Hotels, showrooms and trade fairs want a reception robot that drives up to visitors, greets them with a face that turns and nods, and shows information on a large touchscreen. Its two arms swing to draw attention, and a small gift bag may hang on a hand. Visitors will lean on it, pull it and push it.

It works indoors on dry floors, with access ramps and stairs nearby, and must stop short of a stair edge. Staff must be able to stop it from behind, and one person must be able to roll it away with a flat battery.

The maker is a small builder of service robots. Two fitters do all the assembly, and there is no money for hardened moulds.

| Need | Target or limit |
|---|---|
| Volume | 40 a year |
| Build cost | €9,000 each; €10,000 for all tooling |
| Size | at most 1,800 high, 750 wide, 850 mm deep |
| Mass | at most 65 kg |
| Monitor to carry | 27 inch touch monitor, 632 × 388 × 39 mm, 6.6 kg; four M4 holes on a 200 mm square, 6 mm deep; also the 100 mm VESA pattern |
| Touch area | between 750 and 1,300 mm above the floor |
| Speed | 0.5 m/s |
| Ground | climb and park on 1 in 12; keep driving over 8 mm hollows |
| Supply and running time | 24 V; 3 hours at a mean 95 W |
| Face movement | 40° to each side, 12° up and down |
| Load on each hand | 0.2 kg |
| Leaning on the screen | 250 N down |
| Push on the face from the front | 65 N |
| Outward pull on a hand | 100 N |

---

**What visitors do to a tall robot**

1. *Load cases.* I plan with 56 kg, or 550 N, and a centre of mass 555 mm high and 11 mm behind the drive axle. These are estimates until one is weighed. A 65 N push on the forehead, 1.52 m up, gives 99 N m. Leaning on the screen's lower edge, 398 mm ahead of the mast, gives 250 × 0.398 = 100 N m. The monitor's weight adds 19 N m.

2. *Six wheels.* Two driven wheels at the front with one caster behind would be cheapest. With wheels at y = -194 and a caster at y = 268, the centre of mass lies only 108 mm inside the diagonal, so 60 N m tips the robot across it. I therefore put two driven wheels in the middle, where it turns on the spot, and a caster near each corner.

3. *Springs at the drives.* Six rigid wheels would leave a drive hanging over a hollow. Sprung casters would let the mast sway: 1 mm at a caster pair moves the head about 3.5 mm. So the casters are rigid, and each gearmotor slides ±10 mm on two 12 mm posts. Two springs of 0.73 N/mm, set 38 mm, add 55 N to the drive's own weight, so a tyre bears about 95 N. In a 10 mm dip it keeps 80 N.

4. *Drive torque.* The ramp asks for 550 × 0.083 = 46 N, plus about 10 N of rolling. Two tyres in a dip grip with 2 × 80 × 0.7 = 112 N. Each 160 mm wheel needs 56 × 0.08 / 2 = 2.2 N m; the 50:1 gearmotor is rated for 8. At 60 rpm it gives 0.5 m/s. Its brake holds 5 N m, against 1.8 when parked on the ramp.

**Carrying the screen**

5. *Mast.* Two uprights of 30 × 30 × 2 mm steel tube stand on an 8 mm aluminium base plate. On their own feet alone, screws 57 mm apart would take the bending. A rail from each upright to a front leg spreads the feet to 265 mm, and also carries the electronics deck. Pressed at a lower corner, the screen loads the near upright with 1.75 times the force: about 184 N m, or 128 MPa at the weakest drilled section, against a yield of 235.

6. *Bracket.* Hanging the monitor on the chest shell would put this moment into plastic. Two 3 mm steel cheeks pass through slots in the chest to the uprights instead. The screen leans back 32°, so it squarely faces an eye 1.6 m high at about 0.9 m. Its lower edge stays inside the base's front.

**Moving face and arms**

7. *One joint unit, used three times.* Neck and shoulders share housing, two 25 × 42 × 9 bearings, gears of 92 and 18 teeth, and limit switch. A bare stepper gives 0.65 N m, but an arm with its bag needs about 1. Geared, it is rated at 2.2 N m. The shoulders have brakes that hold 2.5 N m, so a stop does not drop the arms. A worm would hold too, but would not yield when someone pulls a hand forward or back. The neck turns about a vertical axis and needs no brake.

8. *Neck plate.* It reaches out from the crossbar, so it is 6 mm steel where the shoulders have 4. I estimate 218 MPa at the ends of its stop slot under the face push. At 4 mm that would be 2.25 times as much, far past yield. Even at 6 mm, S235 would leave only 235 / 218 = 1.08, so this plate is S355 steel: 355 / 218 leaves 1.6.

9. *Nod.* The head weighs about 2.2 kg. Even lying level it would ask for 2.2 × 9.81 × 0.12 = 2.6 N m, against 3 from a stepper with a 40:1 worm, which holds without power. A cone clutch slips at 4 N m to spare the worm. A magnetic sensor reads the true angle after a slip.

**A skin for forty robots a year**

10. *Shells.* The tooling limit rules out injection moulds, and hand-laid laminate would cost the fitters too many hours. The large, plain skirt shells and base band are vacuum-formed ABS on simple bucks. Torso, head and arms need posts, slots and seats, so they are printed in PA12 without tools.

**Power, stopping and edges**

11. *Supply.* A 24 V, 15 Ah pack lies low behind the axle. Four fifths of 360 Wh is 288 Wh, or 3.03 hours at 95 W. Converters give 12 V and 5 V.

12. *Stopping.* The button on the upper back has three contacts: two drop separate relays in the motor supply, and the third cuts the wheel brakes' own supply, which shuts them. A handle on the back opens the brakes by cable at 40 N, without power, and is meant to tow the robot.

13. *Edges.* Six cliff sensors look through the base plate. Driving square to an edge, the front ones lead the caster wheels by 94 mm, against 80 mm needed to stop; at a slant the lead is too thin.

**How the pieces are made**

- Skirt, hatch, band: formed ABS, with draft and open edges, trimmed on a router.
- Torso, head, arms, caps, waist cover, blocks and seam strips: PA12 powder, mostly 2.5 to 3 mm walls, with brass inserts where screws bite.
- Frame: sawn tube and laser-cut feet, welded and powder-coated; crush tubes let bolts clamp solid metal.
- Caster bridges, battery tray, screen bracket, yoke: laser-cut steel, bent or welded.
- Joint plates: laser-cut steel, S355 for the neck; both seats are bored in one set-up, which fixes the gear centres at 55 mm.
- Base plate, motor brackets, deck, head carrier, arm strips: laser-cut aluminium.
- Housings, sleeves, rims, hubs: turned. Gears: hobbed aluminium, with brass pinions.
- Bought: monitor, cameras, computer, gearmotors, steppers, guide blocks, casters, tyres, battery, drivers, converters, sensors, switches.

**Cables**

The harness climbs in a slotted duct on each upright. The deck's grommets have 16 mm bores. The head's leads pass the neck sleeve's 18 mm bore by their small plugs, with slack for the turn. The monitor's leads leave through a slot in the chest.

**Order of assembly**

1. Posts, drives, springs, casters and cliff sensors on the base plate; then the battery.
2. Welded frame, band and loaded deck.
3. Waist cover and upper board carrier; then shoulder and neck units, built aside.
4. Skirt front and sides.
5. Yoke, nod motor and clutch.
6. Chest, screen, back, flanks, arms.
7. Head carrier, face, rear of the head; hatch last.

For service, the hatch opens the rear of the base, and a wheel slides off its hub and drops through the plate.

**Check against the brief**

| Target | Verdict |
|---|---|
| 40 a year, €9,000, €10,000 tooling | Not costed: prices and the two fitters' hours must be added up before release. Formed and printed shells, the shared joint unit and bought electronics serve it |
| Size | Met: under 1,610 high with the face tipped up, under 675 wide, about 735 deep, which leaves 75 mm of width and 115 mm of depth for the changes below |
| Mass | To be weighed: the estimate is 56 kg, over my own aim of 50 but within the limit |
| Monitor | Met: both hole patterns; M4 × 8 screws enter 5 mm |
| Touch area | Met: 874 to 1,156 mm |
| Speed | Met: 0.5 m/s |
| Ramp, hollows | Hollows met: 10 mm of travel against 8. Ramp not yet shown: 112 N of grip against 56, but at a ramp's foot a drive uses up to 9.6 of its 10 mm of travel, and the band's front edge clears the ramp by only 2 mm. Tyre wear and forming tolerance can take both, so the drives need more travel and the band a higher edge |
| 3 hours | To be tested; 3.03 leaves almost nothing for an ageing pack, so it must be larger than 15 Ah |
| Face movement | Met: 45° and 15° |
| Hand load | Torque met: 2.2 N m against about 1. Hanging a bag not yet met: the hand slopes 40° down, and almost straight down with the arm back, so a bag slips off. It needs a hook, which the model lacks |
| 250 N on the screen | To be tested. The mast holds. At a lower corner a front caster sees about 500 N for a moment; a 40 kg caster is rated for only 392, so all four are 60 kg casters, rated for 60 × 9.81 = 589 N. Whether one is sold 70 mm high is still to be checked |
| 65 N on the face | Not yet met on a ramp, and to be tested. 99 N m may lift the front casters, which happens from 85; the robot rights itself up to 120 on the level. Parked nose-up on 1 in 12 it loses 550 × 0.555 × 0.083 = 25, and 95 is too little. The S355 neck plate has a margin of 1.6 |
| 100 N on a hand | Not yet met, and to be tested. The arm strip sees 139 MPa; the shoulder plate's flexing is unmeasured, and its stress still has to be worked out. With the arm forward, the hand is 0.87 m up, and 87 N m lifts the far casters and may tip the robot, which rights itself up to 86 |
| Stair edge | Not yet met, and to be tested. At 30° to an edge the lead is about 70 mm against 69, and 1 mm is no margin. The front four sensors must stand further ahead of the casters, with the band around them still clear of a ramp |
| Stop and towing | Stop met: button on the back. Towing not yet shown: the handle opens the brakes and rolling takes about 10 N, but the gearboxes' drag, turned from the wheels, must be got from their maker |

Weak spots: pushed from behind, the robot rights itself only up to 86 N m, so 65 N at face height can tip it forward. A hard stop while driving down a ramp can lift the rear casters. For both, and for the pull on a hand and the push on a ramp, the front casters must stand further ahead, the rear ones further back and all four further out, so that even on a ramp it rights itself up to well over 99 N m forward and back and 87 sideways. The drives then need more travel at a ramp's foot, and all six cliff sensors must move outward with the casters. One is for the buyer to answer: the screen leaves the arms only 14° forward, so they swing back to 45° but cannot wave. Does that draw enough attention?

To the buyer: the model that follows does not have these changes yet. Its release waits for them all, for the costing, the tests, the gearboxes' drag and your answer on the arms, and for a 60 kg caster that is 70 mm high.

design.py (build123d, millimetres) builds the pieces and their assembly, and ends with product, the parts list, where each made piece names the folder of its shop programs. Its other words: bodies: what moves as one, the first standing still; joins: how the copies of a body hold; joints: a tree, each at 0 in the pose drawn; stops: copies that meet at the end of a range; couples: gears, screws, belts and cables; rolls: how it runs on the floor; springs: their two ends; cables: drawn only; order: each copy with the way it comes from, and how far; show: about six seconds of the product at work; along: threaded on before the wire is fixed; yearly: how many are made in a year; spec: the ratings, loads, sizes and flows of such a product; drives: what moves each axis; tools: tool points with their payload. Part 1 of 4:

FILE: design.py
import functools
import math
from bisect import bisect

from build123d import *


# ================================================================ Layout
BODY_Y = 65  # the body's axis behind the drive axle
HEM_Z, WAIST_Z = 98, 885
SHOULDER_Z, PITCH_Z = 1165, 1325
ARM_X = 236
SCREEN_Y, SCREEN_Z, SCREEN_LEAN = -180, 1015, 32
SCREEN_W, SCREEN_H, SCREEN_RIM, SCREEN_T = 632, 388, 21, 39

# ================================================================ Skirt and band
# these are vacuum-formed ABS
# Rows: height, half width at the seam, front, fullness of the front and swell of the side in per cent, and the rear
SKIRT = [(60, 322, -322, 6, 2, 384), (98, 322, -321, 6, 2, 384), (126, 321, -319, 7, 4, 383.5), (165, 314, -312, 10, 11, 378), (250, 290, -283, 22, 14, 347), (340, 261, -243, 42, 10, 303),
         (430, 237, -205, 64, 6, 262), (520, 223, -174, 84, 2, 231), (620, 216, -148, 96, 0, 210), (700, 207, -129, 100, 0, 201), (780, 194, -108, 100, 0, 196),
         (885, 184, -80, 100, 0, 190), (930, 182, -70, 100, 0, 188)]
SEAM_Y, SEAM_LEAN, SEAM_GAP = -180, 16, 0.6  # the seam between front and sides, from the hem
SKIRT_WALL = 3
TAIL_Z = 460  # below this height the rear fills out over its casters
HATCH_W = 260
# The recess and its panel. Rows: height, half width of the panel, half width of the rim
RECESS = [(60, 158, 202), (260, 157, 200), (460, 147, 190), (620, 149, 186), (740, 150, 183), (885, 138, 168), (930, 134, 164)]
PANEL_Z, PANEL_TOP, PANEL_R, PANEL_T = 216, 850, 62, 1
RIM_Z, RIM_R = 172, 160
FLOOR_Y, FLOOR_RUN, FLOOR_R, FLOOR_LEANS = -240, 70, 1000, (27, 9)  # the floor's foot, its straight run, its curve, and its slopes below and above
BAND_Z, BAND_WALL, BAND_ROUND = 15, 3, 88
BAND = [(15, 9), (70, 6), (75, 5.5), (79, 3.5), (81, 2.5), (88, 2), (91, 1.5), (94, 0), (96.2, -2.2), (97.5, -5), (98, -8)]  # height, and how far it stands beyond the hem
BAND_OPENING = [(100, -260), (270, -172), (262, 215), (200, 296), (100, 330)]
SONAR_TS, SONAR_Z, SONAR_PITCH, SONAR_D, SLEEVE_D = (-0.72, 0, 0.72), 122, 32, 16, 19
HEM_SCREW_Z, BLOCK_INSET = 112, 22
FRONT_BLOCK_TS, SIDE_BLOCK_TS, HATCH_BLOCK_TS = (-0.5, 0.5), (-0.77, -0.5, 0.77, 0.5), (-0.12, 0.12)
WAIST_SCREW_Z, WAIST_FRONT_TS, WAIST_SIDE_TS, WAIST_HATCH_TS = 870, (-0.24, 0.24), (-0.85, -0.5, 0.85, 0.5), (-0.16, 0.16)
WAIST_T, WAIST_LIP, WAIST_BOLT_Z = 5, 26, 850
VENT_Z, VENT_D, VENT_PITCH, VENT_COUNT = 640, 6, 14, (9, 5)
PORT_Z, SWITCH_X, SOCKET_X, SOCKET_D, CONTACT_ZS, CONTACT_PITCH = 52, -72, 72, 16, (34, 58), 40  # at the band's rear
RECEIVER_Z, RECEIVER_D = 205, 12  # in the hatch, for the dock's beacon
BUMPER_Z, BUMPER_H, BUMPER_T, BUMPER_END, BUMPER_HOLE = 21, 10, 5, -200, 4  # a contact strip along the band's foot
SHELL_HOLE = 5.5  # for M4, with room for the shells to grow with heat
LAP_ZS, LAP_W, LAP_T, LAP_GAP, LAP_SCREW = (140, 484, 832), 22, 3.5, 0.2, 12  # strips behind the upright seams
SEAM_SCREW_ZS, HATCH_SCREW_ZS, HATCH_LAP_Z = (152, 470, 670), (300, 465, 670), 190  # the hatch's strips begin above its knee

# ================================================================ Chassis
PLATE_Z, PLATE_T, FOOT_T = 32, 8, 5
PLATE_TOP = PLATE_Z + PLATE_T
PLATE_OUTLINE = [(100, -294), (194, -280), (250, -251), (310, -204), (288, 40), (294, 212), (268, 284), (247, 315), (218, 338), (150, 358)]
PLATE_OPENING, PLATE_WINDOWS = [(84, -240), (84, -85), (142, -85), (142, 28)], [(102, (70, 80)), (250, (150, 130))]  # the windows: y and size
BAND_POSTS = [(70, -279), (284, -112), (280, 150), (45, 345)]
TRACK, WHEEL_D, TYRE_W, RIM_D, RIM_WALL, RIM_LIP, RIM_LIP_W = 430, 160, 36, 130, 4, 3, 2  # the tyre is bonded between the rim's lips
WHEEL_SLOT, WHEEL_SLOT_X = (72, 166), 226  # a wheel slides off its hub and drops through
AXLE_Z, BRACKET_X, BRACKET_T, BRACKET_W = WHEEL_D / 2, 190, 6, 172
MOTOR_OFFSET, MOTOR_SQUARE, MOTOR_BOSS, MOTOR_SHAFT, MOTOR_SHAFT_L = 15, 66.5, 32, 15, 35  # 80 frame gearmotor: four M6 on a 94 circle
HUB_FLANGE, HUB_T, HUB_D, HUB_NECK, HUB_PCD, RIM_WEB = 15, 8, 62, 29, 48, 6
# The robot stands on four rigid casters, as far out as the cliff sensors allow; they bear two thirds of its weight.
# A pair lifts at 85 N m toward the rear and 70 toward the front or a side; the robot rights itself up to 120 and 86. Rows: x, y and the way that its bridge lies
CASTER_CORNERS, CASTER_H, CASTER_D, CASTER_TRAIL, CASTER_HOLE = [(213, -194, 29), (198, 268, -47)], 70, 50, 18, 96
BRIDGE_SPAN, BRIDGE_W, BRIDGE_T, BRIDGE_SCREWS = 108, 48, 4, [(x, y) for x in (-74, 74) for y in (-13, 13)]
# Each drive slides on two sprung posts. With its own weight its tyre bears 95 N on a level floor, 80 N in a dip and 110 N on a sill
GUIDE_Y, GUIDE_D, WHEEL_LIFT = 63, 12, 10
GUIDE_BLOCK, GUIDE_BLOCK_Z, GUIDE_BLOCK_AXIS, GUIDE_BLOCK_HOLES = (70, 42, 28), 56, 15, (50, 30.5)  # SC12LUU
SPRING_WIRE, SPRING_D, SPRING_COILS, SPRING_FREE, SPRING_L, SPRING_SEAT_T = 1.5, 22, 8, 90, 52, 4
# Cliff sensors stand ahead of and outside each front caster, and behind and outside each rear one. Rows: x, y and the way that its ears lie
# Driving square to an edge, one of them is over it while the wheels still have their way to stop: 80 from 0.5 m/s ahead, 35 from 0.3 m/s in reverse
# At 30 degrees to an edge only 1 mm is left, which is no margin: the front four must still move further ahead of the casters
CLIFF_CORNERS, CLIFF_SCREWS, CLIFF_HOLE = {"front": (190, -270, 18), "outer": (273, -221, 38), "rear": (239, 308, -47)}, [(-15, 0), (15, 0)], 10
CLIFF_SPOTS = [(s * x, y) for x, y, _ in CLIFF_CORNERS.values() for s in (1, -1)]
BATTERY, BATTERY_Y, STRAP_X, STRAP_T, STRAP_W = (160, 88, 135), 104, 52, 1.5, 24
PAD_T, PAD_GAP = 5, 3.5  # the foam under the battery, free and strapped down
STRAP_SCREW_Y = 56
STRAP_SCREWS = [(x, BATTERY_Y + y) for x in (-STRAP_X, STRAP_X) for y in (-STRAP_SCREW_Y, STRAP_SCREW_Y)]
DECK_Z, DECK_T = 190, 3
DECK_TOP = DECK_Z + DECK_T
PC_AT, CHASSIS_BOARD_AT, DRIVER_AT, CONVERTER_AT = (0, -136), (0, -7), (172, -30), (112, -140)
DECK_HOLES, GROMMET_BORE, GROMMET_D = [(50, -67), (-50, -67), (0, -67)], 16, 20  # the bore passes a plug of five pins
DECK_NOTCH = (33, 59, 42)  # in the rear edge, for the brake release cables and a driver on the battery straps: from x, to x, and its front
RELEASE_X, RELEASE_R, RELEASE_LEAN = 38, 26, 14  # the cable seat on each wheel brake's release cam: from the middle, from the motor's axis, and its lean
CHASSIS_BOARD_SIZE, UPPER_BOARD_SIZE, BOARD_T, BOARD_LIFT = (250, 100), (150, 100), 1.6, 7
CHASSIS_BOARD_HOLES, UPPER_BOARD_HOLES = ([(u * (w / 2 - 5), v * (h / 2 - 5)) for u in (-1, 0, 1) for v in (-1, 1)] for w, h in (CHASSIS_BOARD_SIZE, UPPER_BOARD_SIZE))
# The plugs of each board, from its middle
CHASSIS_PLUGS = {"battery": (-110, 30), "switch": (-77, 30), "cord": (-117, 4), "dock": (-117, -14), "12 V converter": (-66, 3), "5 V converter": (-55, 3), "stop": (38, 3), "right drive": (80, 3), "left drive": (91, 3),
                 "upper power": (106, 3), "right signals": (-66, -20), "left signals": (66, -20), "right brake": (-50, -30), "left brake": (50, -30), "right sonar": (-80, -41), "front sonar": (22, -41), "left sonar": (80, -41),
                 "rear sonar": (106, -18), "right front cliff": (-62, -41), "left front cliff": (62, -41), "right outer cliff": (-101, -41), "left outer cliff": (101, -41), "right rear cliff": (-108, -32),
                 "left rear cliff": (94, -18), "receiver": (118, -18), "bumper": (-24, -41), "USB": (-30, -16)}
UPPER_PLUGS = {"left motor": (-51, 38), "yaw motor": (-17, 38), "pitch motor": (17, 38), "right motor": (51, 38), "left limit": (-68, 18), "right limit": (68, 18), "yaw limit": (40, -2), "pitch sensor": (52, -2),
               "left lamp": (-68, 0), "right lamp": (68, 0), "power": (-52, -40), "fan": (-26, -40), "amplifier": (22, -40), "face": (50, -40), "USB": (-30, -14)}

# ================================================================ Frame
TUBE, TUBE_WALL, TUBE_R = 30, 2, 3
SPACER_D, SPACER_WALL = 12, 2.5  # round tube for M6 bolts
FRAME_X, FRAME_Y, FRAME_TOP = 110, 115, 1195
FRAME_SIDE, FRAME_FRONT, FRAME_REAR = FRAME_X + TUBE / 2, FRAME_Y - TUBE / 2, FRAME_Y + TUBE / 2
RAIL_Z, LEG_Y, LUG_YS, LUG_SCREW_X = DECK_Z - TUBE / 2, -150, (-92, 40), 144  # a rail runs forward from each upright, over the drive, to a leg
FOOT_OUTLINE, FOOT_SCREWS = [(-21, -36), (37, -36), (37, 26), (19, 44), (-21, 44)], [(26, -24), (26, 18), (-8, 33)]
SCREEN_BOLT_ZS, SHOULDER_BOLT_ZS, NECK_BOLT_X = (975, 1040), (1095, 1145), 30
CHEST_POST_ZS, BACK_POST_Z, BACK_POST_X, FLANK_POST_Z, CARRIER_SCREW_ZS = (910, 1075), 940, 72, 925, (958, 1056)
CARRIER_Z = sum(CARRIER_SCREW_ZS) / 2
HUB_AT, AMPLIFIER_AT = (-42, 0), (45, 0)
VESA, SCREEN_BRACKET_T, SOCKET_LEDGE = (200, 100), 3, 114
DUCT, DUCT_ZS = 25, (400, 700)
DUCT_Y = FRAME_FRONT - DUCT / 2 - 0.2

# ================================================================ Joint unit of neck and shoulders
BEARING_ID, BEARING_OD, BEARING_W = 25, 42, 9  # 6905
HOUSING_D, HOUSING_L, HOUSING_PCD, SPIGOT_D, LIP_D, LIP_T, RETAINER_T = 62, 38, 52, 46, 37, 2, 3
SPACER_L = HOUSING_L - LIP_T - 2 * BEARING_W
SHOULDER_D, SLEEVE_BORE, FLANGE_D, FLANGE_T, FLANGE_PCD, PILOT_D = 29, 18, 48, 9, 38, 24
JOINT_T, MODULE, GEAR_TEETH, PINION_TEETH, GEAR_Z, GEAR_W, BACKLASH = 4, 1, 92, 18, 4, 10, 0.1
NECK_PLATE_T, M3_COUNTERBORE = 6, 6  # the neck's plate reaches out from the crossbar and bears the head
NECK_PLATE_TOP = NECK_PLATE_T - JOINT_T
CENTRES = MODULE * (GEAR_TEETH + PINION_TEETH) / 2
NEMA_SQUARE, NEMA_PILOT, NEMA_SHAFT = 31, 22, 5  # NEMA 17
SEAT_PLAY = 0.03  # of the housing's spigot and the motor's pilot, in their bored seats
STOP_R, STOP_D, STOP_MARGIN, LIMIT_GAP, LIMIT_T, SWITCH_R = 36, 6, 2, 8, 2, 54
LIMIT_Z = -JOINT_T - HOUSING_L - LIMIT_GAP - LIMIT_T
SLEEVE_END = LIMIT_Z - 10
YAW_RANGE, PITCH_RANGE, ARM_RANGE = (-45, 45), (-15, 15), (-14, 45)
TAB_R, TAB_D = 13, 5  # the groove in the sleeve that keys the limit plate
FLANK_SCREWS, GUARD_SCREWS = [(-38, 42), (72, -36)], [(36, -44), (36, 44)]

# ================================================================ Torso
CHEST_W, CHEST_EDGE, CHEST_CROWN, CHEST_TOP, CHEST_FRONT, WALL = 272, 20, 7, 1256, -52, 3
CHEST_REAR, CREST_Y, BUST_Z = 188, 135, 1090  # the crest lies behind the chin's sweep
TORSO_Z, FLANK_X = WAIST_Z + WAIST_T + 1, 198
SPEAKER_X, SPEAKER_Z, SPEAKER_Y, FAN_Z, FAN_Y, FAN_SQUARE, STOP_Z, STOP_Y = 64, 1000, -38, 1005, 173, 71.5, 1112, 181
CABLE_SLOT_ZS = (925, 1078)
PULL_Y, PULL_Z, PULL_D, PULL_L, PULL_STROKE = 176, 920, 16, 45, 15  # the handle that opens the wheel brakes

# ================================================================ Head
HEAD_W, HEAD_BOTTOM, HEAD_TOP, FACE_Y, HEAD_EDGE = 232, 1278, 1595, -25, 13
HEAD_ARCS, HEAD_CORNERS = (260, 600), (27, 26)  # top, bottom
HEAD_REAR, HEAD_TAPER = 162, (58, 62, 84)  # how far sides, top and bottom draw in toward the rear
FACE_W, FACE_H, FACE_Z = 151, 241, 1414
COVER_LAP, COVER_T = 3, 1.8  # the glass over the face
WINDOW_W, WINDOW_H, WINDOW_Z, WINDOW_T, LENS_XS = 192, 27, 1555, 2, (-28, -3, 51)
EAR_Y, EAR_Z, EAR_R, EAR_H = 50, 1475, 55, 12
NECK_R, NECK_GAP, NECK_RIM = 76, 2.5, -20
NAPE_YS, NAPE_RIM = (35, 62), 12  # the neck cover rises at the rear
YOKE_Z, YOKE_X, YOKE_T, NECK_BOSS_Y = 1275, 27, 3, 38
CHEEK_X, CARRIER_T, PITCH_PCD, PITCH_HUB_D, PITCH_PILOT, WORM_SQUARE = 46, 2, 27, 36, 18, 28
CLUTCH_ANGLE, CLUTCH_SPRING_L, PITCH_SHAFT_END = 15, 3, 44
PITCH_STOP_R, PITCH_STOP_L, PITCH_STOP_ANGLE = 36, 23, 16
DISPLAY_T, FOAM_T, FOAM_GAP = 6, 3, 2  # the foam behind the display, free and squeezed
DISPLAY_PLATE_Y = FACE_Y + WALL + DISPLAY_T + FOAM_GAP
HEAD_STUDS = [(x, z) for x in (-33, 33) for z in (1408, 1490)]
FACE_BOSSES = [(x, z) for x in (-90, 90) for z in (1306, 1410, 1515)]
DISPLAY_PLATE_Z = 1294
HEAD_POSTS = [(x, z) for x in (-105, 105) for z in (1318, 1546)]
EAR_PEGS, EAR_PEG_D = [(-12, -26), (-12, 26)], 6
SHELF_Z, CAMERA_SCREW_X, HEAD_HOLE_Z = 1541, 60, 1450

# ================================================================ Arms, from the shoulder's middle
CAP_R, CAP_IN, CAP_OUT, LENS_W, LENS_R, LENS_T, LENS_GAP = 65, -35, 39, 26, 66, 3, 41
STRIP_T, STRIP_WIDTHS, CAP_SCREWS, CAP_TOP_SCREW = 6, (48, 40, 28), [(-39, -17), (39, -17)], (0, 40)
# Rows: way along the arm, y, z, half width, half depth
ARM = [(0, 0, -45, 21, 38), (50, 0, -95, 29, 40), (105, 0, -150, 29, 38), (155, -3, -200, 28, 36), (205, -24, -245, 28, 35), (255, -63, -276, 25, 30), (305, -104, -304, 18, 22),
       (335, -128, -322, 15, 28), (360, -147, -338, 13, 29)]
HAND_TIP, ARM_WALL, ARM_SCREW_WAYS = 30, 2.5, (70, 195, 285)
WEBCAM_W, MICROPHONE_X = 112, 243

# Tapped holes of ISO metric screws: pitch, tap drill and clearance hole
METRIC = {3: (0.5, 2.5, 3.4), 4: (0.7, 3.3, 4.5), 5: (0.8, 4.2, 5.5), 6: (1, 5, 6.6), 8: (1.25, 6.8, 9), 10: (1.5, 8.5, 11)}


# ================================================================ Shared geometry
def sin(a):
    return math.sin(math.radians(a))


def cos(a):
    return math.cos(math.radians(a))


def tan(a):
    return math.tan(math.radians(a))


def steps(a, b, count):
    return [a + (b - a) * k / count for k in range(count + 1)]


def curve(rows, at):
    """The other columns of rows where the first is at, on a smooth curve through them."""
    k = min(max(bisect([r[0] for r in rows], at) - 1, 0), len(rows) - 2)
    a, b, before, after = rows[k], rows[k + 1], rows[max(k - 1, 0)], rows[min(k + 2, len(rows) - 1)]
    h = b[0] - a[0]
    t = (at - a[0]) / h
    slopes = [((b[i] - before[i]) / (b[0] - before[0]), (after[i] - a[i]) / (after[0] - a[0])) for i in range(1, len(a))]
    return [(1 + 2 * t) * (1 - t) ** 2 * u + t * (1 - t) ** 2 * h * p + t * t * (3 - 2 * t) * v + t * t * (t - 1) * h * q for u, v, (p, q) in zip(a[1:], b[1:], slopes)]


def spline(points, closed=False):
    return Edge.make_spline([Vector(*p) for p in points], periodic=closed, parameters=list(range(len(points) + closed)))


def ring(*runs):
    """A closed section: a spline through each run of points, and a line across each gap."""
    edges = []
    for run, following in zip(runs, runs[1:] + runs[:1]):
        edges += [spline(run), Edge.make_line(run[-1], following[0])]
    return Wire(edges)


def slab(x0, x1, y0, y1, z0, z1):
    return Solid.make_box(x1 - x0, y1 - y0, z1 - z0, Plane((x0, y0, z0)))


def facing(at, z, x=None):
    return Plane(origin=at, x_dir=x, z_dir=z).location


def both(points):
    """Points and their mirror images across x = 0."""
    return [(s * p[0], *p[1:]) for s in (1, -1) for p in points]


def mirrored(half):
    """The whole outline of which half is the side at +x."""
    return half + [(-x, y) for x, y in half[::-1]]


def polar(d, angles):
    return [(d / 2 * cos(a), d / 2 * sin(a)) for a in angles]


def square(side, x=0):
    return [(x + u * side / 2, v * side / 2) for u in (-1, 1) for v in (-1, 1)]


CROSS = (45, 135, 225, 315)
UP, DOWN, FRONT, REAR, LEFT, RIGHT = (0, 0, 1), (0, 0, -1), (0, -1, 0), (0, 1, 0), (1, 0, 0), (-1, 0, 0)


def rods(places, d, start, end, mode=Mode.ADD):
    """A cylinder along the z axis of each place, from start to end."""
    add([p * Pos(0, 0, start) * Solid.make_cylinder(d / 2, end - start) for p in places], mode=mode)


def bores(places, d, start, end):
    rods(places, d, start, end, Mode.SUBTRACT)


def at(points, z=0):
    return [Pos(x, y, z) for x, y in points]


def disc(points, d, mode=Mode.SUBTRACT):
    """Circles in a sketch."""
    with Locations(*points):
        Circle(d / 2, mode=mode)


def rounded(points, r):
    """A polygon with round corners."""
    face = Face(Wire.make_polygon(points))
    face = face if face.normal_at().Z > 0 else Face(Wire.make_polygon(points[::-1]))
    return face.fillet_2d(r, face.vertices())


def revolved(profile, mode=Mode.ADD):
    """Turns a profile of (diameter, z) corners about z; a third number is that corner's chamfer."""
    corners, points = [Vector(p[0] / 2, 0, p[1]) for p in profile], []
    for k, (p, corner) in enumerate(zip(profile, corners)):
        points += [corner + (corners[(k + way) % len(corners)] - corner).normalized() * p[2] for way in (-1, 1)] if len(p) > 2 else [corner]
    revolve(Face(Wire.make_polygon(points)), Axis.Z, mode=mode)


def folded(points, t):
    """The section of a sheet whose middle runs through points, bent square at a radius of one thickness."""
    line = Wire.make_polygon(points, close=False)
    line = line.fillet_2d(1.5 * t, [v for v in line.vertices() if (v.X, v.Y) not in (tuple(points[0]), tuple(points[-1]))])
    sides = [[], []]
    for edge in line.order_edges():
        for side, way in zip(sides, (t / 2, -t / 2)):
            p = [edge @ u + Vector((edge % u).Y, -(edge % u).X) * way for u in (0, 0.5, 1)]
            side.append((Edge.make_line(p[0], p[2]) if edge.geom_type == GeomType.LINE else Edge.make_three_point_arc(*p), p))
    ends = [Edge.make_line(sides[0][k][1][k], sides[1][k][1][k]) for k in (0, -1)]
    return Face(Wire([e for side in sides for e, _ in side] + ends))


def thread(d, start, end, male=False, pitch=None):
    return {"male": male, "d": d, "pitch": pitch or METRIC[d][0], "from": list(start), "to": list(end)}


def tapped(d, points, z0, z1):
    return [thread(d, (x, y, z0), (x, y, z1)) for x, y in points]


# ================================================================ Skirt surfaces: t runs round a section, from -1 at one seam to 1 at the other
def seam_y(z):
    return SEAM_Y + (z - HEM_Z) * tan(SEAM_LEAN)


def seam_plane(shift):
    return Plane((0, SEAM_Y + shift, HEM_Z), (1, 0, 0), (0, cos(SEAM_LEAN), -sin(SEAM_LEAN)))


def quarter(t, across, along, swell):
    """A quarter outline from the middle to the side, as parts of its width and of its depth; beyond the side it runs on straight."""
    if t > 1:
        return 1 - 3 * swell * (t - 1), 3 * along * (1 - t)
    s = 1 - t
    return 3 * s * s * t * across + 3 * s * t * t * (1 + swell) + t**3, s**3 + 3 * s * s * t + 3 * s * t * t * along


def plain_front(t, z):
    half, front, full, swell, _ = curve(SKIRT, z)
    u, v = quarter(abs(t), 0.45 + 0.005 * full, 0.3 + 0.006 * full, -0.02 - 0.002 * swell)
    return math.copysign(half * u, t), seam_y(z) + (front - seam_y(z)) * v, z


def skirt_rear(t, z):
    half, _, full, swell, rear = curve(SKIRT, z)
    tail = cos(90 * min((z - HEM_Z) / (TAIL_Z - HEM_Z), 1)) ** 2
    u, v = quarter(abs(t), 0.72 + 0.0012 * full + 0.11 * tail, 0.8 + 0.08 * tail, swell / 100)
    return -math.copysign(half * u, t), seam_y(z) + (rear - seam_y(z)) * v, z


def floor_line():
    """The recess's floor from the side: where its curve begins, the curve's centre, and where it ends."""
    low, high = FLOOR_LEANS
    y0, z0 = FLOOR_Y + FLOOR_RUN * sin(low), PANEL_Z + FLOOR_RUN * cos(low)
    yc, zc = y0 - FLOOR_R * cos(low), z0 + FLOOR_R * sin(low)
    return (y0, z0), (yc, zc), (yc + FLOOR_R * cos(high), zc - FLOOR_R * sin(high))


def floor_y(z):
    (y0, z0), (yc, zc), (y1, z1) = floor_line()
    if z < z0:
        return y0 + (z - z0) * tan(FLOOR_LEANS[0])
    return y1 + (z - z1) * tan(FLOOR_LEANS[1]) if z > z1 else yc + math.sqrt(FLOOR_R**2 - (z - zc) ** 2)


def outside_u(x, z, half, foot, r):
    """How far a point lies outside an upright U."""
    dx, dz = abs(x) - half + r, foot + r - z
    return math.hypot(max(dx, 0), max(dz, 0)) + min(max(dx, dz), 0) - r


def skirt_front(t, z):
    """The front with its recess, whose walls blend into floor and rim."""
    x, y, _ = plain_front(t, z)
    panel, rim = curve(RECESS, z)
    a, b = outside_u(x, z, panel + 1, PANEL_Z - 1, PANEL_R), -outside_u(x, z, rim, RIM_Z, RIM_R)
    s = 1 if a <= 0 else 0 if b <= 0 else b / (a + b)
    return x, y + (floor_y(z) - y) * s * s * (3.9 - 3.8 * s + 0.9 * s * s), z


def normal(surface, t, z):
    a, b, c, d = surface(t + 0.001, z), surface(t - 0.001, z), surface(t, z + 0.2), surface(t, z - 0.2)
    u, v = [p - q for p, q in zip(a, b)], [p - q for p, q in zip(c, d)]
    n = (u[1] * v[2], -u[0] * v[2], u[0] * v[1] - u[1] * v[0])
    return [k / math.hypot(*n) for k in n]


def under(surface, t, z, depth):
    """The point at height z that lies so deep under a surface."""
    if not depth:
        return surface(t, z)
    source = z
    for _ in range(5):
        n = normal(surface, t, source)
        source = z + depth * n[2]
    x, y, _ = surface(t, source)
    return x - depth * n[0], y - depth * n[1], z


FRONT_TS = steps(-1.04, 1.04, 104)
FRONT_ZS = [50, 66, 82, 98, 114, 128, 140, 150, 158, *range(164, 232, 4), 232, 237, 243, 250, 258, 267, 277, 288, 300, 314, 330, *range(350, 940, 20)]
RIM_OUT, RIM_T, RIM_ZS = 0.25, 3.3, [80, 103, 126, 146, 165, 208, 250, 295, 340, 385, 430, 475, 520, 570, 620, 660, 700, 740, 780, 840, 900]
SIDE_TS, HATCH_TS, REAR_ZS = steps(-1.04, -0.04, 25), steps(-0.56, 0.56, 14), [50, 66, 82, 98, 112, 126, 145, 165, 190, *range(220, 950, 30)]


def skin(surface, ts, zs):
    """A wall of the skirt, lofted through its sections."""
    return Solid.make_loft([ring([surface(t, z) for t in ts], [under(surface, t, z, SKIRT_WALL) for t in ts[::-1]]) for z in zs])


def spot(surface, t, z):
    """A place on the skirt, with its z axis pointing out."""
    n = Vector(*normal(surface, t, z))
    return facing(surface(t, z), n, Vector(UP).cross(n))


def level(place, z):
    """The upright place at height z under a spot, with its y axis pointing in."""
    return facing((place.position.X, place.position.Y, z), UP, Plane(place).x_dir)


def level_spot(surface, t, z):
    """A place on the skirt that looks straight out."""
    n = Vector(*normal(surface, t, z)[:2])
    return facing(surface(t, z), n, Vector(UP).cross(n))


def seek(surface, z, axis, value, low, high):
    """The t between low and high at which a section's x (axis 0) or y (axis 1) has a value."""
    rising = surface(high, z)[axis] > surface(low, z)[axis]
    for _ in range(24):
        t = (low + high) / 2
        low, high = (t, high) if (surface(t, z)[axis] < value) == rising else (low, t)
    return t


def beside_seam(z, way):
    """The surface and t of the point that lies so far behind the left side's front seam."""
    surface, span = (skirt_rear, (-1, -0.5)) if way > 0 else (skirt_front, (0.5, 1))
    return surface, seek(surface, z, 1, seam_y(z) + way, *span)


def beside_hatch(z, way):
    """The same, so far from its rear seam toward the hatch's middle."""
    return skirt_rear, seek(skirt_rear, z, 0, HATCH_W / 2 - way, -0.7, 0)


def across(places):
    """Places at +x, then their mirror images."""
    flip = lambda v: (-v.X, v.Y, v.Z)
    return places + [facing(flip(p.position), flip(Plane(p).z_dir)) for p in places]


SONARS = [level_spot(skirt_front, t, SONAR_Z) for t in SONAR_TS] + [level_spot(skirt_rear, 0, SONAR_Z)]
TRANSDUCERS = [p * Pos(s * SONAR_PITCH / 2, 0, 0) for p in SONARS for s in (-1, 1)]
FRONT_TRANSDUCERS, REAR_TRANSDUCERS, RECEIVER = TRANSDUCERS[:-2], TRANSDUCERS[-2:], spot(skirt_rear, 0, RECEIVER_Z)
SEAM_SPOTS, HATCH_SEAM_SPOTS = ([spot(*beside(z, LAP_SCREW), z) for z in zs] for beside, zs in ((beside_seam, SEAM_SCREW_ZS), (beside_hatch, HATCH_SCREW_ZS)))
FRONT_SPOTS = [spot(skirt_front, t, HEM_SCREW_Z) for t in FRONT_BLOCK_TS]
SIDE_SPOTS, HATCH_SPOTS = ([spot(skirt_rear, t, HEM_SCREW_Z) for t in ts] for ts in (SIDE_BLOCK_TS, HATCH_BLOCK_TS))
WAIST_FRONT = [spot(skirt_front, t, WAIST_SCREW_Z) for t in WAIST_FRONT_TS]
WAIST_SIDE, WAIST_HATCH = ([spot(skirt_rear, t, WAIST_SCREW_Z) for t in ts] for ts in (WAIST_SIDE_TS, WAIST_HATCH_TS))
BLOCK_SCREWS = [tuple((level(p, 0) * Pos(0, BLOCK_INSET)).position)[:2] for p in FRONT_SPOTS + SIDE_SPOTS + HATCH_SPOTS]
VENTS = [((i - (VENT_COUNT[0] - 1) / 2) * VENT_PITCH, VENT_Z + (j - (VENT_COUNT[1] - 1) / 2) * VENT_PITCH) for j in range(VENT_COUNT[1]) for i in range(VENT_COUNT[0])]


# ================================================================ Skirt
def rim_arcs(hand, beyond):
    """Arcs up one seam of the front, that lie so far outside its wall."""
    points = [Vector(skirt_front(hand, z)) + Vector(hand * beyond, -SEAM_GAP / 2 / cos(SEAM_LEAN), 0) for z in RIM_ZS]
    return [Edge.make_three_point_arc(*points[k : k + 3]) for k in range(0, len(points) - 1, 2)]


SEAM_LEVEL = Rot(SEAM_LEAN, 0, 0)


def make_skirt_front():
    """Lies as it is trimmed, with its seam square to y."""
    with BuildPart() as standing:
        add(skin(skirt_front, FRONT_TS, FRONT_ZS))
        for hand in (1, -1):  # what the cutter leaves of the flange
            outer, inner = rim_arcs(hand, RIM_OUT), rim_arcs(hand, -1.8)
            rim = Face(Wire(outer + inner + [Edge.make_line(outer[k] @ u, inner[k] @ u) for k, u in ((0, 0), (-1, 1))]))
            extrude(rim.moved(Pos(seam_plane(0).z_dir)), RIM_T + 1, -seam_plane(0).z_dir)
        add(slab(-400, 400, -400, 400, HEM_Z + 0.5, WAIST_Z), mode=Mode.INTERSECT)
        split(bisect_by=seam_plane(-SEAM_GAP / 2), keep=Keep.BOTTOM)
        bores(FRONT_TRANSDUCERS, SLEEVE_D, -9, 6)
        bores(WAIST_FRONT, SHELL_HOLE, -6, 3)
    with BuildPart() as part:
        add(standing.part.transform_shape(Matrix(SEAM_LEVEL.wrapped.Transformation())))
    return part.part


@functools.cache
def make_left_skirt_side():
    with BuildPart() as part:
        add(skin(skirt_rear, SIDE_TS, REAR_ZS))
        add(slab(HATCH_W / 2 + SEAM_GAP, 400, -400, 400, HEM_Z + 0.5, WAIST_Z), mode=Mode.INTERSECT)
        split(bisect_by=seam_plane(SEAM_GAP / 2), keep=Keep.TOP)
        bores(SIDE_SPOTS[:2] + WAIST_SIDE[:2] + SEAM_SPOTS, SHELL_HOLE, -6, 3)
    return part.part


def other_hand(piece, plane=Plane.YZ):
    with BuildPart() as part:
        add(piece)
        mirror(about=plane, mode=Mode.REPLACE)
    return part.part


def make_right_skirt_side():
    return other_hand(make_left_skirt_side())


def make_hatch():
    with BuildPart() as part:
        add(skin(skirt_rear, HATCH_TS, REAR_ZS))
        add(slab(-HATCH_W / 2, HATCH_W / 2, 0, 400, HEM_Z + 0.5, WAIST_Z), mode=Mode.INTERSECT)
        bores([facing((x, 0, z), REAR) for x, z in VENTS], VENT_D, 150, 300)
        bores(HATCH_SPOTS + WAIST_HATCH + across(HATCH_SEAM_SPOTS), SHELL_HOLE, -6, 3)
        bores(REAR_TRANSDUCERS, SLEEVE_D, -9, 6)
        bores([RECEIVER], RECEIVER_D + 0.2, -6, 3)
    return part.part


def lap_ends(beside, upper):
    return (LAP_ZS[1] + 0.5, LAP_ZS[2]) if upper else (LAP_ZS[0] if beside is beside_seam else HATCH_LAP_Z, LAP_ZS[1] - 0.5)


def lap_place(beside, upper, hand=1):
    """A strip's own place: its z axis runs along its chord, and its x axis across the seam. Hand is 1 on the left, -1 on the right."""
    side = lambda p: Vector(hand * p[0], *p[1:])
    (low, high), on_skirt = lap_ends(beside, upper), lambda z, way: side(under(*beside(z, way), z, 0))
    along, middle = on_skirt(high, 0) - on_skirt(low, 0), (low + high) / 2
    return facing(on_skirt(low, 0), along, along.cross(on_skirt(middle, LAP_W) - on_skirt(middle, -LAP_W)).cross(along) * hand)


@functools.cache
def lap_strip(beside, upper):
    """Lies behind half of a seam of the left side: bonded to the shell ahead of the seam, with inserts for the screws of the one behind it."""
    (low, high), local = lap_ends(beside, upper), lap_place(beside, upper).inverse()
    screws = [local * p for p in (SEAM_SPOTS if beside is beside_seam else HATCH_SEAM_SPOTS) if low < p.position.Z < high]
    run = lambda z, depth, a, b: [tuple((local * Pos(under(*beside(z, way), z, SKIRT_WALL + depth))).position) for way in steps(a, b, 3)]
    halves, inside = ((-LAP_W, -1.5), (1.5, LAP_W)), LAP_GAP + LAP_T
    with BuildPart() as part:
        add(Solid.make_loft([ring(*[run(z, LAP_GAP, a, b) for a, b in halves], *[run(z, inside, b, a) for a, b in halves[::-1]]) for z in steps(low, high, 18)]))
        rods(screws, 11, -SKIRT_WALL - 9, -SKIRT_WALL - inside / 2)
        bores(screws, 5, -SKIRT_WALL - 10, 0)
    return part.part


def make_left_lower_seam_strip():
    return lap_strip(beside_seam, False)


def make_left_upper_seam_strip():
    return lap_strip(beside_seam, True)


def make_right_lower_seam_strip():
    return other_hand(lap_strip(beside_seam, False))


def make_right_upper_seam_strip():
    return other_hand(lap_strip(beside_seam, True))


def make_left_lower_hatch_strip():
    return lap_strip(beside_hatch, False)


def make_left_upper_hatch_strip():
    return lap_strip(beside_hatch, True)


def make_right_lower_hatch_strip():
    return other_hand(lap_strip(beside_hatch, False))


def make_right_upper_hatch_strip():
    return other_hand(lap_strip(beside_hatch, True))


def panel_edge():
    """Points up the panel's side at +x, as (x, z): three on its lower corner, then its waisted side."""
    corner = [(a, PANEL_Z + PANEL_R * (1 - cos(a))) for a in (0, 45, 90)]
    return [(curve(RECESS, z)[0] - PANEL_R * (1 - sin(a)), z) for a, z in corner] + [(curve(RECESS, z)[0], z) for z in steps(PANEL_Z + PANEL_R, PANEL_TOP, 6)[1:]]


PANEL_TAPE = 0.2


def make_front_panel():
    """The white sheet that is taped into the recess and carries the maker's print."""
    (y0, z0), (yc, zc), (y1, z1) = floor_line()
    low, high = FLOOR_LEANS

    def side(lift):
        on = lambda a: Vector(yc + (FLOOR_R - lift) * cos(a), zc - (FLOOR_R - lift) * sin(a))
        ends = on(low) - Vector(sin(low), cos(low)) * 2 * FLOOR_RUN, on(high) + Vector(sin(high), cos(high)) * 400
        return [Edge.make_line(ends[0], on(low)), Edge.make_three_point_arc(on(low), on((low + high) / 2), on(high)), Edge.make_line(on(high), ends[1])], ends

    (back, a), (face, b) = side(PANEL_TAPE), side(PANEL_TAPE + PANEL_T)
    edge = panel_edge()
    with BuildPart() as part:
        extrude(Plane.YZ * Face(Wire(back + face + [Edge.make_line(p, q) for p, q in zip(a, b)])), 200, both=True)
        with BuildSketch(Plane.XZ):
            with BuildLine():
                for k in range(0, len(edge) - 1, 2):
                    ThreePointArc(*edge[k : k + 3])
                Line((0, PANEL_Z), edge[0])
                Line((0, PANEL_TOP), edge[-1])
                mirror(about=Plane.YZ)
            make_face()
        extrude(amount=400, both=True, mode=Mode.INTERSECT)
    return part.part


def hem(beyond, z):
    """The hem's outline at height z, moved outward."""
    points = [plain_front(t, HEM_Z)[:2] for t in steps(-1, 1, 28)[:-1]] + [skirt_rear(t, HEM_Z)[:2] for t in [-1, -0.99, -0.975, -0.955, -0.93, *steps(-0.9, 0.9, 30), 0.93, 0.955, 0.975, 0.99]]
    line = Edge.make_spline([Vector(*p) for p in points], periodic=True)
    out = [line @ u + Vector((line % u).Y, -(line % u).X) * beyond + Vector(0, 0, z) for u in steps(0, 1, 120)[:-1]]
    return Wire([spline([tuple(p) for p in out], closed=True)])


def band_inside():
    """Rows of the band's inside, one wall under its outside."""
    rows = []
    for k, (z, out) in enumerate(BAND):
        (z0, out0), (z1, out1) = BAND[max(k - 1, 0)], BAND[min(k + 1, len(BAND) - 1)]
        a = Vector(z - z0, out - out0).normalized() if k else Vector(1, 0)
        b = Vector(z1 - z, out1 - out).normalized() if z1 > z else Vector(0, -1)
        way = (a + b).normalized() * (BAND_WALL + (0.25 if z > BAND_ROUND else 0.15 if k > 1 else 0))  # the formed wall stays thicker at the steps
        rows.append((z + way.Y if k else z - 1, out - way.X))
    return rows[:-1] + [(HEM_Z - BAND_WALL, rows[-1][1] - 3)]


BAND_SLOPE = (BAND[0][1] - BAND[1][1]) / (BAND[1][0] - BAND[0][0])


def band_out(z):
    """How far the band's lower wall stands beyond the hem."""
    return BAND[0][1] - BAND_SLOPE * (z - BAND_Z)


def band_port(x, z):
    """A place on the band's rear, with its z axis pointing out."""
    t = seek(skirt_rear, HEM_Z, 0, x, -0.3, 0.3)
    n = Vector(*normal(skirt_rear, t, HEM_Z)[:2]).normalized()
    return facing(Vector(*skirt_rear(t, HEM_Z)[:2], z) + n * band_out(z), n + Vector(0, 0, BAND_SLOPE), Vector(UP).cross(n))


BUMPER_LEAD = facing((0, plain_front(0, HEM_Z)[1] - band_out(BUMPER_Z), BUMPER_Z), FRONT)
MAIN_SWITCH, CHARGE_SOCKET, CONTACTS = band_port(SWITCH_X, PORT_Z), band_port(SOCKET_X, PORT_Z), [band_port(0, z) for z in CONTACT_ZS]
CONTACT_STUDS = [p * Pos(s * CONTACT_PITCH / 2, 0, 0) for p in CONTACTS for s in (-1, 1)]


def make_base_band():
    with BuildPart() as part:
        add(Solid.make_loft([hem(out, z) for z, out in BAND], ruled=True))
        add(Solid.make_loft([hem(out, z) for z, out in band_inside()], ruled=True), mode=Mode.SUBTRACT)
        with BuildSketch(Plane.XY.offset(HEM_Z + 1)):
            add(rounded(mirrored(BAND_OPENING), 30))
            disc(both(BAND_POSTS), METRIC[5][2], Mode.ADD)
            disc(BLOCK_SCREWS, METRIC[4][2], Mode.ADD)
        extrude(amount=-6, mode=Mode.SUBTRACT)
        bores([MAIN_SWITCH], 20.2, -6, 3)
        bores([CHARGE_SOCKET], SOCKET_D + 0.2, -6, 3)
        bores([BUMPER_LEAD], BUMPER_HOLE, -6, 3)
        bores(CONTACT_STUDS, METRIC[4][2], -6, 3)
    return part.part


def hem_block(place, screwed):
    """Stands on the band's ledge; its round pad backs the skirt, which is screwed to it at the sides and the rear."""
    pad = level(place, HEM_Z).inverse() * place
    with BuildPart() as part:
        add(slab(-11, 11, 8, BLOCK_INSET + 7, 0, 24))
        fillet(part.edges().filter_by(Axis.Z), 3)
        rods([pad], 12 if screwed else 16, -12, -SKIRT_WALL - (0.1 if screwed else 0.25))
        if screwed:
            bores([pad], 5, -SKIRT_WALL - 9, 0)
        bores([Pos(0, BLOCK_INSET)], 5, 0, 9)
    return part.part


def make_front_block():
    return hem_block(FRONT_SPOTS[0], False)


def make_side_block():
    return hem_block(SIDE_SPOTS[0], True)


def make_hatch_block():
    return hem_block(HATCH_SPOTS[0], True)


def waist(depth, z):
    front, rear = ([(*under(surface, t, WAIST_Z, depth)[:2], z) for t in steps(-0.99, 0.99, count)] for surface, count in ((skirt_front, 60), (skirt_rear, 30)))
    return Face(ring(front, rear))


def make_waist_cover():
    """Closes the skirt under the torso, and holds the top of its four shells."""
    screws = WAIST_FRONT + WAIST_SIDE + WAIST_HATCH
    with BuildPart() as part:
        extrude(waist(SKIRT_WALL + 1.5, WAIST_Z + 1), WAIST_LIP, DOWN)
        rods(screws, 12, -SKIRT_WALL - 11, -SKIRT_WALL - 0.15)
        extrude(waist(0, WAIST_Z + 0.5), WAIST_T, UP)
        with BuildPart(mode=Mode.PRIVATE) as room:
            extrude(waist(SKIRT_WALL + 4.5, WAIST_Z + 1.5), WAIST_LIP + 2, DOWN)
            rods(screws, 12.5, -SKIRT_WALL - 10, 0, Mode.SUBTRACT)
        add(room.part, mode=Mode.SUBTRACT)
        with BuildSketch(Plane.XY.offset(WAIST_BOLT_Z - 8)):
            with Locations(*both([(FRAME_X + 4, FRAME_Y)])):
                RectangleRounded(TUBE + 4, TUBE + 12, 3)
        extrude(amount=WAIST_Z + 3 - WAIST_BOLT_Z + 8)
        with BuildSketch(Plane.XY.offset(WAIST_BOLT_Z - 9)):
            with Locations((0, BODY_Y)):
                RectangleRounded(2 * FRAME_X - TUBE - 2, 180, 15)
            with Locations((0, FRAME_Y)):
                Rectangle(2 * FRAME_SIDE + 1, TUBE + 0.5)
        extrude(amount=70, mode=Mode.SUBTRACT)
        bores([facing((x, FRAME_Y, WAIST_BOLT_Z), REAR) for x in (-FRAME_X, FRAME_X)], METRIC[5][2], -25, 25)
        bores(screws, 5, -SKIRT_WALL - 12, 0)
    return part.part


# ================================================================ Chassis
def points_on(places, points):
    """Where points of each place lie, seen from above."""
    return [tuple((p * Pos(*point)).position)[:2] for p in places for point in points]


# One foot serves all four corners of the frame, turned over where need be: left and right upright, left and right leg
FEET = [facing((u * FRAME_X, y, PLATE_TOP + FOOT_T * (u * v < 0)), (0, 0, u * v), (u, 0, 0)) for y, v in ((FRAME_Y, 1), (LEG_Y, -1)) for u in (1, -1)]
CASTERS = [Pos(s * x, y) for x, y, _ in CASTER_CORNERS for s in (1, -1)]
BRIDGES = [Pos(s * x, y, PLATE_TOP) * Rot(0, 0, s * a) for x, y, a in CASTER_CORNERS for s in (1, -1)]
CLIFFS = [Pos(s * x, y, PLATE_TOP) * Rot(0, 0, s * a) for x, y, a in CLIFF_CORNERS.values() for s in (1, -1)]
FRAME_SCREWS, CASTER_SCREWS = points_on(FEET, FOOT_SCREWS), points_on(BRIDGES, BRIDGE_SCREWS)
GUIDE_X = BRACKET_X - BRACKET_T - GUIDE_BLOCK_AXIS
GUIDES = [(s * GUIDE_X, s * y) for s in (1, -1) for y in (GUIDE_Y, -GUIDE_Y)]
PLATE_THREADS = tapped(5, FRAME_SCREWS + CASTER_SCREWS, PLATE_T, 0) + tapped(4, STRAP_SCREWS, PLATE_T, 0) + tapped(3, points_on(CLIFFS, CLIFF_SCREWS), PLATE_T, 0)


def tap_holes(threads):
    """The tapped holes of a piece, at their major diameter."""
    add([Solid.make_cylinder(t["d"] / 2, (Vector(t["to"]) - Vector(t["from"])).length, Plane(t["from"], z_dir=Vector(t["to"]) - Vector(t["from"]))) for t in threads if not t["male"]], mode=Mode.SUBTRACT)


def make_base_plate():
    with BuildPart() as part:
        with BuildSketch():
            add(rounded(mirrored(PLATE_OUTLINE), 14))
            with Locations(*both([(WHEEL_SLOT_X, 0)])):
                RectangleRounded(*WHEEL_SLOT, 8, mode=Mode.SUBTRACT)
            disc(points_on(CASTERS, [(0, 0)]), CASTER_HOLE)
            add(rounded(mirrored(PLATE_OPENING), 15), mode=Mode.SUBTRACT)
            for y, size in PLATE_WINDOWS:
                with Locations((0, y)):
                    RectangleRounded(*size, 15, mode=Mode.SUBTRACT)
            disc(CLIFF_SPOTS, CLIFF_HOLE)
            disc(both(BAND_POSTS), METRIC[5][2])
            disc(GUIDES, METRIC[6][2])
        extrude(amount=PLATE_T)
        tap_holes(PLATE_THREADS)
    return part.part


def post_threads(size, length):
    return tapped(size, [(0, 0)], 0, size + 7) + tapped(size, [(0, 0)], length, length - size - 7)


def post(d, size, length):
    with BuildPart() as part:
        revolved([(0, 0), (d, 0, 0.5), (d, length, 0.5), (0, length)])
        tap_holes(post_threads(size, length))
        for end in (Location(), facing((0, 0, length), DOWN)):
            bores([end], METRIC[size][1], 0, size + 10)
    return part.part


BAND_POST_L = HEM_Z - BAND_WALL - PLATE_TOP


def make_band_post():
    return post(14, 5, BAND_POST_L)


# A drive's z axis is its axle, from the bracket's outer face; its x axis points up
DRIVES = [facing((s * BRACKET_X, 0, AXLE_Z), (s, 0, 0), UP) for s in (1, -1)]
HOUSING_SCREWS, MOTOR_SCREWS = polar(HOUSING_PCD, CROSS), square(MOTOR_SQUARE, MOTOR_OFFSET)
GUIDE_BLOCK_SPOTS = [(GUIDE_BLOCK_Z + GUIDE_BLOCK[0] / 2 - AXLE_Z, y) for y in (-GUIDE_Y, GUIDE_Y)]
GUIDE_BLOCK_SCREWS = [(u * GUIDE_BLOCK_HOLES[0] / 2, v * GUIDE_BLOCK_HOLES[1] / 2) for u in (-1, 1) for v in (-1, 1)]
BRACKET_SCREWS = points_on(at(GUIDE_BLOCK_SPOTS), GUIDE_BLOCK_SCREWS)

def make_motor_bracket():
    """Carries the gearmotor between the two guide blocks."""
    with BuildPart() as part:
        with BuildSketch():
            with Locations((MOTOR_OFFSET, 0)):
                RectangleRounded(84, BRACKET_W, 6)
            disc([(0, 0)], MOTOR_BOSS + 0.3)
            disc(MOTOR_SCREWS, METRIC[6][2])
            disc(BRACKET_SCREWS, METRIC[5][2])
        extrude(amount=-BRACKET_T)
    return part.part


def make_bearing_housing():
    """Both bearings sit in one H7 bore, between the lip and the retainer."""
    with BuildPart() as part:
        revolved([(LIP_D, -3, 0.5), (SPIGOT_D, -3, 0.5), (SPIGOT_D, 0), (HOUSING_D, 0, 0.5), (HOUSING_D, HOUSING_L, 0.5), (BEARING_OD, HOUSING_L, 0.5), (BEARING_OD, LIP_T), (LIP_D, LIP_T)])
        bores(at(HOUSING_SCREWS), METRIC[4][2], 0, HOUSING_L)
    return part.part


def tube_ring(bore, d, length):
    with BuildPart() as part:
        revolved([(bore, 0, 0.3), (d, 0, 0.3), (d, length, 0.3), (bore, length, 0.3)])
    return part.part


def make_outer_spacer():
    return tube_ring(LIP_D, BEARING_OD - 0.2, SPACER_L)


def make_inner_spacer():
    return tube_ring(BEARING_ID + 0.2, SHOULDER_D + 0.5, SPACER_L)


def make_limit_spacer():
    return tube_ring(BEARING_ID + 0.2, SHOULDER_D + 0.5, LIMIT_GAP)


SWITCH_SCREWS = [(-SWITCH_R, y) for y in (-9.5, 9.5)]
RETAINER_THREADS = tapped(3, SWITCH_SCREWS, 0, RETAINER_T)


def make_joint_retainer():
    with BuildPart() as part:
        with BuildSketch():
            Circle(HOUSING_D / 2 + 1)
            with Locations((-SWITCH_R / 2 - 3, 0)):
                RectangleRounded(SWITCH_R + 6, 32, 3)
            Circle(LIP_D / 2, mode=Mode.SUBTRACT)
            disc(HOUSING_SCREWS, METRIC[4][2])
        extrude(amount=RETAINER_T)
        tap_holes(RETAINER_THREADS)
    return part.part


HUB_SCREWS, HUB_FACE, SHAFT_END = polar(HUB_PCD, range(0, 360, 60)), HUB_FLANGE + HUB_T, MOTOR_SHAFT_L - BRACKET_T
HUB_THREADS = tapped(5, HUB_SCREWS, HUB_FACE, HUB_FLANGE)
KEY_W, KEYWAY_TO = 5, 9.8  # DIN 6885 key 5 x 5


def make_wheel_hub():
    """Keyed on the gearmotor's shaft, whose bearings are rated for 450 N; it stands clear of the gearbox."""
    bore, end = MOTOR_SHAFT + 0.03, SHAFT_END - 1
    with BuildPart() as part:
        revolved([(bore, 1, 0.5), (HUB_NECK, 1, 0.5), (HUB_NECK, HUB_FLANGE), (HUB_D, HUB_FLANGE, 0.5), (HUB_D, HUB_FACE, 0.5), (HUB_NECK - 0.1, HUB_FACE), (HUB_NECK - 0.1, end, 0.5), (bore, end, 0.5)])
        add(slab(0, KEYWAY_TO, -KEY_W / 2, KEY_W / 2, 0, SHAFT_END), mode=Mode.SUBTRACT)
        tap_holes(HUB_THREADS)
    return part.part


def make_wheel_retainer():
    """The rim's screws hold it on the wheel and the end screw on the shaft's end, which alone sets the wheel's place."""
    with BuildPart() as part:
        with BuildSketch():
            Circle(HUB_D / 2)
            disc(HUB_SCREWS + [(0, 0)], METRIC[5][2])
        extrude(amount=RETAINER_T)
    return part.part


WHEEL_MID = TRACK / 2 - BRACKET_X
RIM_HOLES, TYRE_SEAT = polar(90, range(30, 390, 60)), (WHEEL_MID - TYRE_W / 2, WHEEL_MID + TYRE_W / 2)


def make_wheel_rim():
    (near, far), drum, lip = TYRE_SEAT, RIM_D - 2 * RIM_WALL, RIM_D + 2 * RIM_LIP
    inside, outside, web = near - RIM_LIP_W, far + RIM_LIP_W, HUB_FACE + RIM_WEB
    with BuildPart() as part:
        revolved([(HUB_NECK, HUB_FACE, 0.5), (drum, HUB_FACE), (drum, inside, 0.5), (lip, inside, 1), (lip, near), (RIM_D, near), (RIM_D, far), (lip, far), (lip, outside, 1), (drum, outside, 0.5), (drum, web), (HUB_NECK, web, 0.5)])
        bores(at(HUB_SCREWS), METRIC[5][2], HUB_FACE, web)
        bores(at(RIM_HOLES), 20, HUB_FACE, web)
    return part.part


def make_caster_bridge():
    t, rise, half = BRIDGE_T, CASTER_H - PLATE_TOP, BRIDGE_SPAN / 2
    with BuildPart() as part:
        extrude(Plane.XZ * folded(mirrored([(half + 30, t / 2), (half, t / 2), (half, rise + t / 2)]), t), BRIDGE_W / 2, both=True)
        fillet([e for group in (0, -1) for e in part.edges().filter_by(Axis.Z).group_by(Axis.X)[group]], 4)
        bores([Location()], 10.5, rise, rise + t)
        bores(at(BRIDGE_SCREWS), METRIC[5][2], 0, t)
    return part.part


SPRING_Z = GUIDE_BLOCK_Z + GUIDE_BLOCK[0]
GUIDE_L = SPRING_Z + SPRING_L - PLATE_TOP


def make_guide_post():
    """Cut from hardened and ground shaft, 12 h6."""
    return post(GUIDE_D, 6, GUIDE_L)


def make_guide_spacer():
    """The drive's lower stop."""
    return tube_ring(GUIDE_D + 0.2, 24, GUIDE_BLOCK_Z - WHEEL_LIFT - PLATE_TOP)


def make_spring_cap():
    """Screwed onto a post: its flange is the spring's seat, and its sleeve the spring's guide and the drive's upper stop."""
    end, bore, d = WHEEL_LIFT - SPRING_L, GUIDE_D + 0.2, SPRING_D - 2 * SPRING_WIRE - 1.5
    with BuildPart() as part:
        revolved([(bore, end, 0.3), (d, end, 0.5), (d, 0), (SPRING_D + 2, 0, 0.3), (SPRING_D + 2, SPRING_SEAT_T, 0.5), (METRIC[6][2], SPRING_SEAT_T), (METRIC[6][2], 0), (bore, 0)])
    return part.part


def make_wheel_spring():
    with BuildPart() as part:
        rods([Location()], SPRING_D, 0, SPRING_L)
        bores([Location()], SPRING_D - 2 * SPRING_WIRE, 0, SPRING_L)
    return part.part


BATTERY_Z = PLATE_TOP + STRAP_T + PAD_GAP


def make_battery_tray():
    t, half = STRAP_T, BATTERY[0] / 2 + 1.5
    with BuildPart() as part:
        extrude(Plane.XZ * folded(mirrored([(half, 28), (half, t / 2)]), t), BATTERY[1] / 2 - 4, both=True)
        with BuildSketch():
            with Locations(*both([(STRAP_X, 0)])):
                RectangleRounded(STRAP_W, BATTERY[1] + 40, 3)
            disc([(x, y - BATTERY_Y) for x, y in STRAP_SCREWS], METRIC[4][2])
        extrude(amount=t)
    return part.part


STRAP_HALF, STRAP_FOOT, STRAP_RISE = BATTERY[1] / 2 + 2.5, 17.5, BATTERY[2] + PAD_GAP


def make_battery_strap():
    t = STRAP_T
    with BuildPart() as part:
        extrude(Plane.XZ * folded(mirrored([(STRAP_HALF + STRAP_FOOT, t / 2), (STRAP_HALF, t / 2), (STRAP_HALF, STRAP_RISE + t / 2)]), t), STRAP_W / 2, both=True)
        bores(at(both([(STRAP_SCREW_Y, 0)])), METRIC[4][2], 0, t)
    return part.part


def make_battery_pad():
    with BuildPart() as part:
        with BuildSketch():
            RectangleRounded(BATTERY[0] - 6, BATTERY[1] - 6, 4)
        extrude(amount=PAD_T)
    return part.part


def shifted(points, by):
    return [(x + by[0], y + by[1]) for x, y in points]


PC_SCREWS, DRIVER_SCREWS, CONVERTER_SCREWS = [(-67, 0), (67, 0)], [(0, -55), (0, 55)], [(-42, -24), (42, 24)]
DECK_UNIT_SCREWS = shifted(PC_SCREWS, PC_AT) + points_on(at(both([DRIVER_AT])), DRIVER_SCREWS) + points_on(at(both([CONVERTER_AT])), CONVERTER_SCREWS)
DECK_SCREWS, DECK_THREADS = both([(LUG_SCREW_X, y) for y in LUG_YS]), tapped(3, DECK_UNIT_SCREWS, DECK_T, 0)
STANDOFF_D = 4.2


def make_deck():
    """Lies on the frame's rails."""
    with BuildPart() as part:
        with BuildSketch():
            add(rounded(mirrored([(150, -198), (208, -100), (208, 36), (150, 58)]), 8))
            disc(DECK_SCREWS, METRIC[5][2])
            disc(shifted(CHASSIS_BOARD_HOLES, CHASSIS_BOARD_AT), STANDOFF_D)
            disc(DECK_HOLES, GROMMET_D)
            x0, x1, y = DECK_NOTCH
            with Locations(*both([((x0 + x1) / 2, y)])):
                RectangleRounded(x1 - x0, 30, 4, align=(Align.CENTER, Align.MIN), mode=Mode.SUBTRACT)
        extrude(amount=DECK_T)
        tap_holes(DECK_THREADS)
    return part.part


def board(size, holes):
    with BuildPart() as part:
        with BuildSketch():
            RectangleRounded(*size, 3)
            disc(holes, 3.2)
        extrude(amount=BOARD_T)
    return part.part


def make_chassis_board():
    return board(CHASSIS_BOARD_SIZE, CHASSIS_BOARD_HOLES)


def make_upper_board():
    return board(UPPER_BOARD_SIZE, UPPER_BOARD_HOLES)


# ================================================================ Frame
UPRIGHT_Z, RIVET_NUT_D, ACCESS_D, SPACER_HOLE = PLATE_TOP + FOOT_T, 6, 9, SPACER_D + 0.2
# Holes in the left upright: height, the way that the drill points, diameter, and whether through both walls
UPRIGHT_HOLES = ([(z, RIGHT, METRIC[6][2], True) for z in SCREEN_BOLT_ZS + SHOULDER_BOLT_ZS] + [(z, FRONT, METRIC[4][2], True) for z in CHEST_POST_ZS] + [(WAIST_BOLT_Z, FRONT, METRIC[5][2], True)]
                 + [(z, REAR, RIVET_NUT_D, False) for z in CARRIER_SCREW_ZS] + [(BACK_POST_Z, FRONT, RIVET_NUT_D, False), (FLANK_POST_Z, RIGHT, RIVET_NUT_D, False)]
                 + [(z, FRONT, ACCESS_D, False) for z in CHEST_POST_ZS] + [(z, LEFT, SPACER_HOLE, False) for z in SCREEN_BOLT_ZS + SHOULDER_BOLT_ZS])
CROSSBAR_L = 2 * FRAME_X - TUBE


def square_tube(plane, start, end):
    with BuildSketch(plane.offset(start)) as section:
        RectangleRounded(TUBE, TUBE, TUBE_R)
        RectangleRounded(TUBE - 2 * TUBE_WALL, TUBE - 2 * TUBE_WALL, TUBE_R - TUBE_WALL, mode=Mode.SUBTRACT)
    extrude(section.sketch, end - start)
